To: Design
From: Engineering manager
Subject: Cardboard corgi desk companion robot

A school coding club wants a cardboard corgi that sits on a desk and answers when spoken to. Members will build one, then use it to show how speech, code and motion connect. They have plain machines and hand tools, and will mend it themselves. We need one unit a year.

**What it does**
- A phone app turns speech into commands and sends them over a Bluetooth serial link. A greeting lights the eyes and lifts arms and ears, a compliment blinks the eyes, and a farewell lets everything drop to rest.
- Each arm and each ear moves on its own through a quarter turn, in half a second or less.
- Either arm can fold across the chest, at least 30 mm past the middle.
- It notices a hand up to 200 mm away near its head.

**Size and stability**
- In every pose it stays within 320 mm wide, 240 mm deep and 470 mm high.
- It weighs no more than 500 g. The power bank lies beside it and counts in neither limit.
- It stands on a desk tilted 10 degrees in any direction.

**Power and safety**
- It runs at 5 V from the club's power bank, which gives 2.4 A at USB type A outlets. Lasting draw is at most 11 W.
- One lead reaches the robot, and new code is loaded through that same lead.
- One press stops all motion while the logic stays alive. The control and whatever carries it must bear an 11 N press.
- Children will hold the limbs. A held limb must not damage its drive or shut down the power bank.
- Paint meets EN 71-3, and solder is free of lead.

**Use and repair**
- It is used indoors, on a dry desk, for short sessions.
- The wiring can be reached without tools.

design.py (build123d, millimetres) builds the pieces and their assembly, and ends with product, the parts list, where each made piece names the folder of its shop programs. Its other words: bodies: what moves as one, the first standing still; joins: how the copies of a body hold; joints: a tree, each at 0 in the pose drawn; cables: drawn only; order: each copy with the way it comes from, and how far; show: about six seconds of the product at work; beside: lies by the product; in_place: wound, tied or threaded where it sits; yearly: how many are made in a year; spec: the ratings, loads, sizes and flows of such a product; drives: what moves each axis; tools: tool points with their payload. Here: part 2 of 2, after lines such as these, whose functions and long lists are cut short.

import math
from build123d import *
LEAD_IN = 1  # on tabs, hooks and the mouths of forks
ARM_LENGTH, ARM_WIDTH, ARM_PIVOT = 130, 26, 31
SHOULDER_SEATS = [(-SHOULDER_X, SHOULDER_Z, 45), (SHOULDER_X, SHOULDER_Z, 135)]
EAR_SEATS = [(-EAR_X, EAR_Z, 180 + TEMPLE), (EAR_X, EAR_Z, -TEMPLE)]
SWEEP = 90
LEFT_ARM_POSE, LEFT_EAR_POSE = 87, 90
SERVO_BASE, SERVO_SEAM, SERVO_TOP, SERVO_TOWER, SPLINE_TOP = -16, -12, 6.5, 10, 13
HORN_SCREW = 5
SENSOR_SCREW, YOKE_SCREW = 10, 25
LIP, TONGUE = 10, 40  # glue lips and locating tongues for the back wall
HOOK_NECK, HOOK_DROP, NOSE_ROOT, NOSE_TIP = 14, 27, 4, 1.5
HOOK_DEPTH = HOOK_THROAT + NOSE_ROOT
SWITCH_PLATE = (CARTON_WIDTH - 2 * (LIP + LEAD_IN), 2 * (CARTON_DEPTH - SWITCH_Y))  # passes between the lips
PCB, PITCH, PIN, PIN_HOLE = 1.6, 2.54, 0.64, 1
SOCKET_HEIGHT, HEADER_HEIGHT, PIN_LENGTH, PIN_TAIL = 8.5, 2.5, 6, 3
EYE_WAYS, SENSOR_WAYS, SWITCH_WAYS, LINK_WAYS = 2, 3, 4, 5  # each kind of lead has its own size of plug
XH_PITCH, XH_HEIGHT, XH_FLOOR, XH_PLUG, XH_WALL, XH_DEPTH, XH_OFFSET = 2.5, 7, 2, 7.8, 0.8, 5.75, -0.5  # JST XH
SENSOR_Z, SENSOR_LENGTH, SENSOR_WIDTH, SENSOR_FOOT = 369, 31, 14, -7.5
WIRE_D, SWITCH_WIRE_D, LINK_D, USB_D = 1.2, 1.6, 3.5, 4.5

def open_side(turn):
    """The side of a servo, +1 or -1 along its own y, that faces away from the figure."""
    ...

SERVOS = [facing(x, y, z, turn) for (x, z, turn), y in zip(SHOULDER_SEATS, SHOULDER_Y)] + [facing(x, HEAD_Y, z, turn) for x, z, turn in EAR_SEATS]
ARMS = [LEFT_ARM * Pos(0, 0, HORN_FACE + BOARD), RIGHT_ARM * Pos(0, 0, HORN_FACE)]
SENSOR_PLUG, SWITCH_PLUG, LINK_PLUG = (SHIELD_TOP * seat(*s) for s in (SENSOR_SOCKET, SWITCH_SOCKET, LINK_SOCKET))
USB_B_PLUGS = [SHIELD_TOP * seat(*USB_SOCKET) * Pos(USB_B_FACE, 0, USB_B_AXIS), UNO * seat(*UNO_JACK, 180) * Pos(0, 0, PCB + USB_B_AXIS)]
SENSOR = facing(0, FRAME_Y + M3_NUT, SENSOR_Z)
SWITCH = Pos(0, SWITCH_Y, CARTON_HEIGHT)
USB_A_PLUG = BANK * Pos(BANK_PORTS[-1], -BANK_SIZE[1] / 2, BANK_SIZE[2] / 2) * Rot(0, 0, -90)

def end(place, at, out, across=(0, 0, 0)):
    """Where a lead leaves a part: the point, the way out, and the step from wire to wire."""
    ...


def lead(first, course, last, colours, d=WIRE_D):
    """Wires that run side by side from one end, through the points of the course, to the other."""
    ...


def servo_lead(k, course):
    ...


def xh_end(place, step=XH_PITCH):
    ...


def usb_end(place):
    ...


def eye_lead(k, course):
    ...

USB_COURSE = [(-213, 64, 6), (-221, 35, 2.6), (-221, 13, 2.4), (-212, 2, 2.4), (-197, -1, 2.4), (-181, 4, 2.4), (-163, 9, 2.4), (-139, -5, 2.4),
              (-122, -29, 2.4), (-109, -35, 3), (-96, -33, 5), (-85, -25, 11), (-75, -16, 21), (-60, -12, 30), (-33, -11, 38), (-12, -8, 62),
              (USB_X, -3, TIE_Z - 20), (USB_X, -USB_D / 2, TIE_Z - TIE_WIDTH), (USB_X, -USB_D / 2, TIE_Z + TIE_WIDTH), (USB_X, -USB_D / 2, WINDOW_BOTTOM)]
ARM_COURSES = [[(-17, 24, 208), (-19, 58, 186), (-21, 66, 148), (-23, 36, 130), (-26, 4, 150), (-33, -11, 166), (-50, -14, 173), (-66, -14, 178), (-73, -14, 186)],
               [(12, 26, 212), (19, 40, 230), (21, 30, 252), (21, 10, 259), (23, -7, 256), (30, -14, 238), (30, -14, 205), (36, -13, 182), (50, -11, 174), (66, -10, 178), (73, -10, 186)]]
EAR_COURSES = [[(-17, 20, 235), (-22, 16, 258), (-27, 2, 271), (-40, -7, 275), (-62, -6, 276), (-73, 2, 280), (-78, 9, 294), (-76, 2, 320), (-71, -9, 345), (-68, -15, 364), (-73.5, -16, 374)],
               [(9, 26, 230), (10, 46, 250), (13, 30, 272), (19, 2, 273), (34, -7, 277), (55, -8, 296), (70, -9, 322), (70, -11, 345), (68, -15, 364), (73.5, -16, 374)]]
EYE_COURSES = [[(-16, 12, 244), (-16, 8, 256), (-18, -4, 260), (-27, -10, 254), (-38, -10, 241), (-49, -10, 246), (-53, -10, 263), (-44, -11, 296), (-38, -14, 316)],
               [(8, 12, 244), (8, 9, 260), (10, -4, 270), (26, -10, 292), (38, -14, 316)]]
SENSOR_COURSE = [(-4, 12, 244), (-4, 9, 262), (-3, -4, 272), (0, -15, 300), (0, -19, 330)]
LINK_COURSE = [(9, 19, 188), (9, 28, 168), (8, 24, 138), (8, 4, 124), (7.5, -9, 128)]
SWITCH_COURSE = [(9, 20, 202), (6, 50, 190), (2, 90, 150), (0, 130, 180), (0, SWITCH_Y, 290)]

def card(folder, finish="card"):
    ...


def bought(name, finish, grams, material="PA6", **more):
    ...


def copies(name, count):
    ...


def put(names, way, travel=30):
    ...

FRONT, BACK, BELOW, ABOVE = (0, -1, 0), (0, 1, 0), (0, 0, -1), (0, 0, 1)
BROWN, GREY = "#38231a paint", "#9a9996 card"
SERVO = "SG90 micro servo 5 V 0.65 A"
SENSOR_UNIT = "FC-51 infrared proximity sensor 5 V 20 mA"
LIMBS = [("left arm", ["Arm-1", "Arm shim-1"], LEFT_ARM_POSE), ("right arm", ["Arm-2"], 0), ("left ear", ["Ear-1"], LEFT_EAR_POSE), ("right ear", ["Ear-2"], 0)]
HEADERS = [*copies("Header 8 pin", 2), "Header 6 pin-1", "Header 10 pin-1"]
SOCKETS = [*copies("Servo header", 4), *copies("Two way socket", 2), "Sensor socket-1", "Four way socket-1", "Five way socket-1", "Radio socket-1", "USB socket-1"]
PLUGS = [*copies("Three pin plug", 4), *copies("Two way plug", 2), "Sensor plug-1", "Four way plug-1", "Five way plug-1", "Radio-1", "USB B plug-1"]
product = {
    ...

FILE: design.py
    "pieces": {
        "Carton": card("carton", GREY),
        "Back wall": card("back_wall", GREY),
        "Lid": card("lid", GREY),
        "Lid stiffener": card("lid_stiffener", GREY),
        "Switch plate": card("switch_plate"),
        "Head": card("head", "#c9ae12 paint"),
        "Torso": card("torso", "#9a4a16 paint"),
        "Arm": card("arm", BROWN),
        "Ear": card("ear", BROWN),
        "Leg": card("leg", BROWN),
        "Foot": card("foot", "#c47a14 paint"),
        "Torso frame": card("torso_frame"),
        "Torso yoke": card("torso_yoke"),
        "Shoulder bracket": card("shoulder_bracket"),
        "Head frame": card("head_frame"),
        "Rib": card("rib"),
        "Head rib": card("head_rib"),
        "Horn pad": card("horn_pad"),
        "Arm shim": card("arm_shim"),
        "Distribution board": {"folder": "distribution_board", "material": "FR4", "finish": "#1c3f8f plastic"},
        "Tape": bought("clear adhesive tape 24 mm", "clear", 0.4, "PET", flexible=True),
        "Cable tie": bought("nylon cable tie 2.5 mm", "white plastic", 0.1, flexible=True),
        "Servo case": bought(SERVO, "#1d2fa8 plastic", 8.5, "PC"),
        "Servo output": bought(SERVO, "white plastic", 0.5, threads=[{"male": False, "d": 2, "pitch": 0.4, "from": [0, 0, SPLINE_TOP], "to": [0, 0, SPLINE_TOP - HORN_SCREW - 0.5]}]),
        "Horn": bought("double-arm servo horn, 20 teeth", "white plastic", 0.4),
        "Horn screw": {"bought": f"ISO7045 M2x{HORN_SCREW}"},  # the servo's own thread-forming screw, which locks itself in the nylon
        "Eye LED": {"bought": "LED 5", "finish": "clear"},
        "Sensor board": bought(SENSOR_UNIT, "#1c3f8f plastic", 2.4, "FR4"),
        "Sensor emitter": bought(SENSOR_UNIT, "clear", 0.3, "acrylic"),
        "Sensor receiver": bought(SENSOR_UNIT, "black plastic", 0.3, "acrylic"),
        "Yoke screw": {"bought": f"ISO7380 M3x{YOKE_SCREW}"},
        "Sensor screw": {"bought": f"ISO7380 M3x{SENSOR_SCREW}"},
        "Nut": {"bought": "ISO4032 M3"},
        "Controller": bought("Arduino Uno R3 controller board 5 V 50 mA", "#1f4fa8 plastic", 25, "FR4"),
        "Standoff": bought("round nylon spacer 5 x 3.2 x 11", "white plastic", 0.15),
        "Header 8 pin": bought("pin header 1 x 8, 2.54 mm, 3 A", "black plastic", 0.5),
        "Header 6 pin": bought("pin header 1 x 6, 2.54 mm, 3 A", "black plastic", 0.4),
        "Header 10 pin": bought("pin header 1 x 10, 2.54 mm, 3 A", "black plastic", 0.6),
        "Servo header": bought("shrouded servo header 1 x 3 with JR key, 2.54 mm, 3 A", "black plastic", 0.3),
        "Three pin plug": bought("JR plug 3 way, 2.54 mm, 3 A", "black plastic", 0.4),
        "Two way socket": bought("JST XH socket B2B-XH-A 3 A", "white plastic", 0.3),
        "Two way plug": bought("JST XH plug XHP-2 3 A", "white plastic", 0.2),
        "Sensor socket": bought("JST XH socket B3B-XH-A 3 A", "white plastic", 0.4),
        "Sensor plug": bought("JST XH plug XHP-3 3 A", "white plastic", 0.3),
        "Four way socket": bought("JST XH socket B4B-XH-A 3 A", "white plastic", 0.5),
        "Four way plug": bought("JST XH plug XHP-4 3 A", "white plastic", 0.3),
        "Five way socket": bought("JST XH socket B5B-XH-A 3 A", "white plastic", 0.6),
        "Five way plug": bought("JST XH plug XHP-5 3 A", "white plastic", 0.4),
        "Radio socket": bought("socket strip 1 x 6 with blanking key, 2.54 mm", "black plastic", 0.5),
        "Radio": bought("HC-05 Bluetooth serial module 5 V 40 mA", "#1c3f8f plastic", 3.5, "FR4"),
        "USB socket": bought("USB type B socket 3 A", "stainless steel", 3.5, "brass C260"),
        "USB B plug": bought("USB type B plug, moulded on the lead", "#4a68b8 plastic", 6, "PVC"),
        "USB A plug": bought("USB type A plug, moulded on the lead", "#4a68b8 plastic", 6, "PVC"),
        "Switch": {"bought": "SWITCH rocker", "finish": "black plastic"},
        "Power bank": bought("USB power bank 10000 mAh 5 V 2.4 A with protection and thermistor", "#dfe3e6 plastic", 250, "ABS"),
    },
    "bodies": {
        "stand": ["Carton-1"],
        **{name: [*cards, *[f"{part}-{k}" for part in ("Servo output", "Horn", "Horn screw", "Horn pad")]] for k, (name, cards, _) in enumerate(LIMBS, 1)},
    },
    "joins": [
        # Card is joined with white glue. Servos, horns and LEDs take dabs of hot-melt, which a drop of alcohol frees cold:
        # a limb and its pad lift off the horn to bare its screw, and a servo slides out of its open fork.
        *[[a, b, "glue"] for a, b in [
            ("Back wall-1", "Carton-1"), ("Switch plate-1", "Carton-1"), ("Switch plate-1", "Back wall-1"), ("Lid stiffener-1", "Lid-1"),
            ("Head-1", "Torso-1"), ("Head frame-1", "Head-1"),
            ("Torso frame-1", "Torso-1"), ("Torso frame-1", "Head frame-1"), ("Torso yoke-1", "Torso frame-1"),
            ("Shoulder bracket-1", "Torso yoke-1"), ("Shoulder bracket-2", "Shoulder bracket-1"), ("Arm shim-1", "Arm-1"),
            ("Leg-1", "Torso-1"), ("Leg-2", "Torso-1"), ("Foot-1", "Leg-1"), ("Foot-2", "Leg-2"),
            ("Eye LED-1", "Head-1"), ("Eye LED-2", "Head-1"), ("Tape-1", "Head-1"), ("Tape-1", "Carton-1"),
            *zip(copies("Servo case", 4), ["Torso frame-1", "Shoulder bracket-1", "Head frame-1", "Head frame-1"]),
            *zip(copies("Yoke screw", 3), ["Torso yoke-1"] * 3), ("Sensor screw-1", "Torso frame-1"),  # buried heads, bedded so that they cannot turn
            *[(name, other) for name in copies("Rib", 2) + copies("Head rib", 2) for other in ("Torso frame-1", "Carton-1")],
            *[(f"{part}-{k}", cards[-1]) for k, (_, cards, _) in enumerate(LIMBS, 1) for part in ("Horn pad", "Horn")],
        ]],
        *[[part, "Distribution board-1", "solder"] for part in HEADERS + SOCKETS],  # all solder is SAC305 (tin, silver, copper)
        # Plugs and headers are held by their sprung contacts and pull out by hand
        *[[header, "Controller-1", "press"] for header in HEADERS],
        *[[a, b, "press"] for a, b in [*zip(PLUGS, SOCKETS), ("USB B plug-2", "Controller-1"), ("USB A plug-1", "Power bank-1")]],
        ["Cable tie-1", "Carton-1", "tie"],
        ["Switch-1", "Carton-1", "snap"],
        ["Lid-1", "Back wall-1", "snap"],
    ],
    "joints": [{"name": name, "type": "hinge", "on": "stand", "moves": name, "at": list((place * Pos(0, 0, SERVO_TOWER)).position), "axis": list(FRONT if "left" in name else BACK), "range": [-pose, SWEEP - pose]}
               for (name, _, pose), place in zip(LIMBS, SERVOS)],
    "drives": [{"joint": name, "by": [f"Servo case-{k}", f"Servo output-{k}"], "rated": 0.06, "peak": 0.17, "speed": 500, "brake": False} for k, (name, _, _) in enumerate(LIMBS, 1)],
    "tools": [{"on": f"Arm-{k}", "at": list((place * Pos(0, ARM_PIVOT - ARM_LENGTH, 0)).position), "payload_kg": 0} for k, place in enumerate(ARMS, 1)],
    # One source: 5 V, 2.4 A from the power bank, by the USB lead (24 AWG cores) to J1 and the resettable fuse F1 (holds 1.1 A, trips by 2.2 A). Two rails branch there.
    # Servo rail, 5 V, 1.3 A: through the rocker switch on J2, which stops all four drives, and a resettable fuse for each servo (F2 to F5: hold 0.25 A, trip by 0.5 A),
    #   which a held limb trips. Servos, 0.14 A running and 0.65 A stalled, each with its own driver and potentiometer and no brake: three-wire leads to
    #   J3 (left arm, pin A0), J4 (right arm, D11), J5 (left ear, A1) and J6 (right ear, D6), each signal through 1 kilohm.
    # Logic rail, 5 V, 0.13 A, ahead of the switch: the controller's 5 V pin, sensor and radio. The link lead from J9 fills the controller's own USB jack and carries J1's data,
    #   so there is no second inlet: a sketch is loaded through the one USB lead, moved from the power bank to a computer, with the rocker off and the servos dead.
    #   The TVS array U1 beside J1 clamps both data lines to ground.
    # Eye LEDs, 8 mA each through 220 ohms: two-wire leads to the sockets D2 (left, pin A2) and D3 (right, pin D4).
    # Proximity sensor, 20 mA: three-wire lead to J7 (input pin D2). Radio, 40 mA: plugged into J8 (D8 receives, D9 sends through a divider). Controller, 50 mA.
    "cables": [
        *lead(usb_end(USB_A_PLUG), USB_COURSE, usb_end(USB_B_PLUGS[0]), ["#5a78c4 plastic"], USB_D),
        *lead(xh_end(LINK_PLUG), LINK_COURSE, usb_end(USB_B_PLUGS[1]), ["#5a78c4 plastic"], LINK_D),
        *[wire for k, course in enumerate(ARM_COURSES + EAR_COURSES) for wire in servo_lead(k, course)],
        *[wire for k, course in enumerate(EYE_COURSES) for wire in eye_lead(k, course)],
        *lead(xh_end(SENSOR_PLUG), SENSOR_COURSE, end(SENSOR, (0, SENSOR_FOOT - PIN_LENGTH, -PCB - PITCH / 2), (0, -1, 0), (PITCH, 0, 0)), ["red plastic", "black plastic", "yellow plastic"]),
        *lead(xh_end(SWITCH_PLUG, (SWITCH_WAYS - 1) * XH_PITCH), SWITCH_COURSE, end(SWITCH, (0, 0, -17.1), (0, 0, -1), (7, 0, 0)), ["red plastic"] * 2, SWITCH_WIRE_D),
    ],
    "order": [
        {"put": ["Carton-1"]},
        {"put": ["Switch plate-1"], "path": [[0, 0, -LIP], [0, 2 * SWITCH_PLATE[1], 0]]},
        put("Back wall-1", BACK),
        {"group": "frame", "steps": [
            {"put": ["Torso frame-1"]}, put("Sensor screw-1", FRONT), put("Nut-4", BACK),
            put(["Sensor board-1", "Sensor emitter-1", "Sensor receiver-1"], BACK), put("Nut-5", BACK),
        ]},
        {"group": "board", "steps": [{"put": ["Distribution board-1"]}, put(HEADERS, FRONT), put(SOCKETS, BACK)]},
        {"group": "torso yoke", "steps": [
            {"put": ["Torso yoke-1"]}, put("Shoulder bracket-1", BACK), put("Shoulder bracket-2", BACK), put(copies("Yoke screw", 3), FRONT), put(copies("Nut", 3), BACK),
            put("Controller-1", BACK), put(copies("Standoff", 3), BACK), put("@board", BACK), put(copies("Nut", 8)[5:], BACK),
        ]},
        {"group": "figure", "steps": [
            {"put": ["Head-1"]}, put(copies("Eye LED", 2), BACK), put("Head frame-1", BACK), put("Torso-1", BACK),
            put("@frame", BACK), put(copies("Head rib", 2), BACK), put(copies("Leg", 2), BACK), put(copies("Foot", 2), BACK), put("@torso yoke", BACK),
            *[put([f"Servo case-{k}", f"Servo output-{k}"], end(place, (0, 0, 0), (0, open_side(turn), 0))[1]) for k, (place, (_, _, turn)) in enumerate(zip(SERVOS, SHOULDER_SEATS + EAR_SEATS), 1)],
            # Every plug goes in while the figure lies face down and its boards are open.
            put("USB B plug-2", BELOW, 15), put("USB B plug-1", BELOW, 15), put(PLUGS[:-2], BACK), put("Radio-1", BACK), put(copies("Rib", 2), BACK),
        ]},
        put("@figure", FRONT, 70),
        put("Switch-1", ABOVE),
        {"put": ["Cable tie-1"], "in_place": "tied"},
        put("Tape-1", FRONT, 70),
        put("Power bank-1", ABOVE),
        put("USB A plug-1", usb_end(USB_A_PLUG)[1], 15),
        # Homing: switched on, the controller drives each bare output to rest, 45 degrees inside the servo's own stop. The horn goes on the nearest tooth
        # and is screwed down; the 9 degrees that it may be off are trimmed in the sketch before a limb covers the screw.
        put(copies("Horn", 4), FRONT), put(copies("Horn screw", 4), FRONT),
        *[{"group": name, "steps": [{"put": cards[:1]}, *[put(part, BACK) for part in (*cards[1:], f"Horn pad-{k}")]]} for k, (name, cards, _) in enumerate(LIMBS, 1)],
        *[put("@" + name, FRONT) for name, _, _ in LIMBS],
        {"group": "lid", "steps": [{"put": ["Lid-1"]}, put("Lid stiffener-1", BACK)]},
        {"put": ["@lid"], "path": [[0, 0, HOOK_DROP + LEAD_IN / 2], [0, 2 * HOOK_DEPTH, 0]]},
    ],
    "show": [
        {"move": {"left arm": -LEFT_ARM_POSE, "left ear": -LEFT_EAR_POSE}, "seconds": 0.7},
        {"light": True, "seconds": 0.3},
        {"move": {"left ear": SWEEP - LEFT_EAR_POSE, "right ear": SWEEP}, "seconds": 0.6},
        {"move": {"left arm": SWEEP - LEFT_ARM_POSE, "right ear": SWEEP / 3}, "seconds": 0.6},
        {"move": {"left arm": -LEFT_ARM_POSE, "right ear": SWEEP}, "seconds": 0.6},
        {"move": {"right arm": SWEEP, "left ear": SWEEP / 3 - LEFT_EAR_POSE}, "seconds": 0.6},
        {"move": {"right arm": 0, "left ear": SWEEP - LEFT_EAR_POSE}, "seconds": 0.6},
        {"light": False, "seconds": 0.2},
        {"light": True, "seconds": 0.3},
        {"move": {"left ear": -LEFT_EAR_POSE, "right ear": 0}, "seconds": 0.8},
        {"light": False, "seconds": 0.2},
        {"move": {"left arm": 0, "left ear": 0}, "seconds": 0.7},
    ],
    "beside": ["Power bank-1", "USB A plug-1"],
    "spec": {"grams": 360, "volts": 5, "watts": 11, "loads": [{"on": "Switch-1", "newtons": 11, "way": list(BELOW)}]},
}
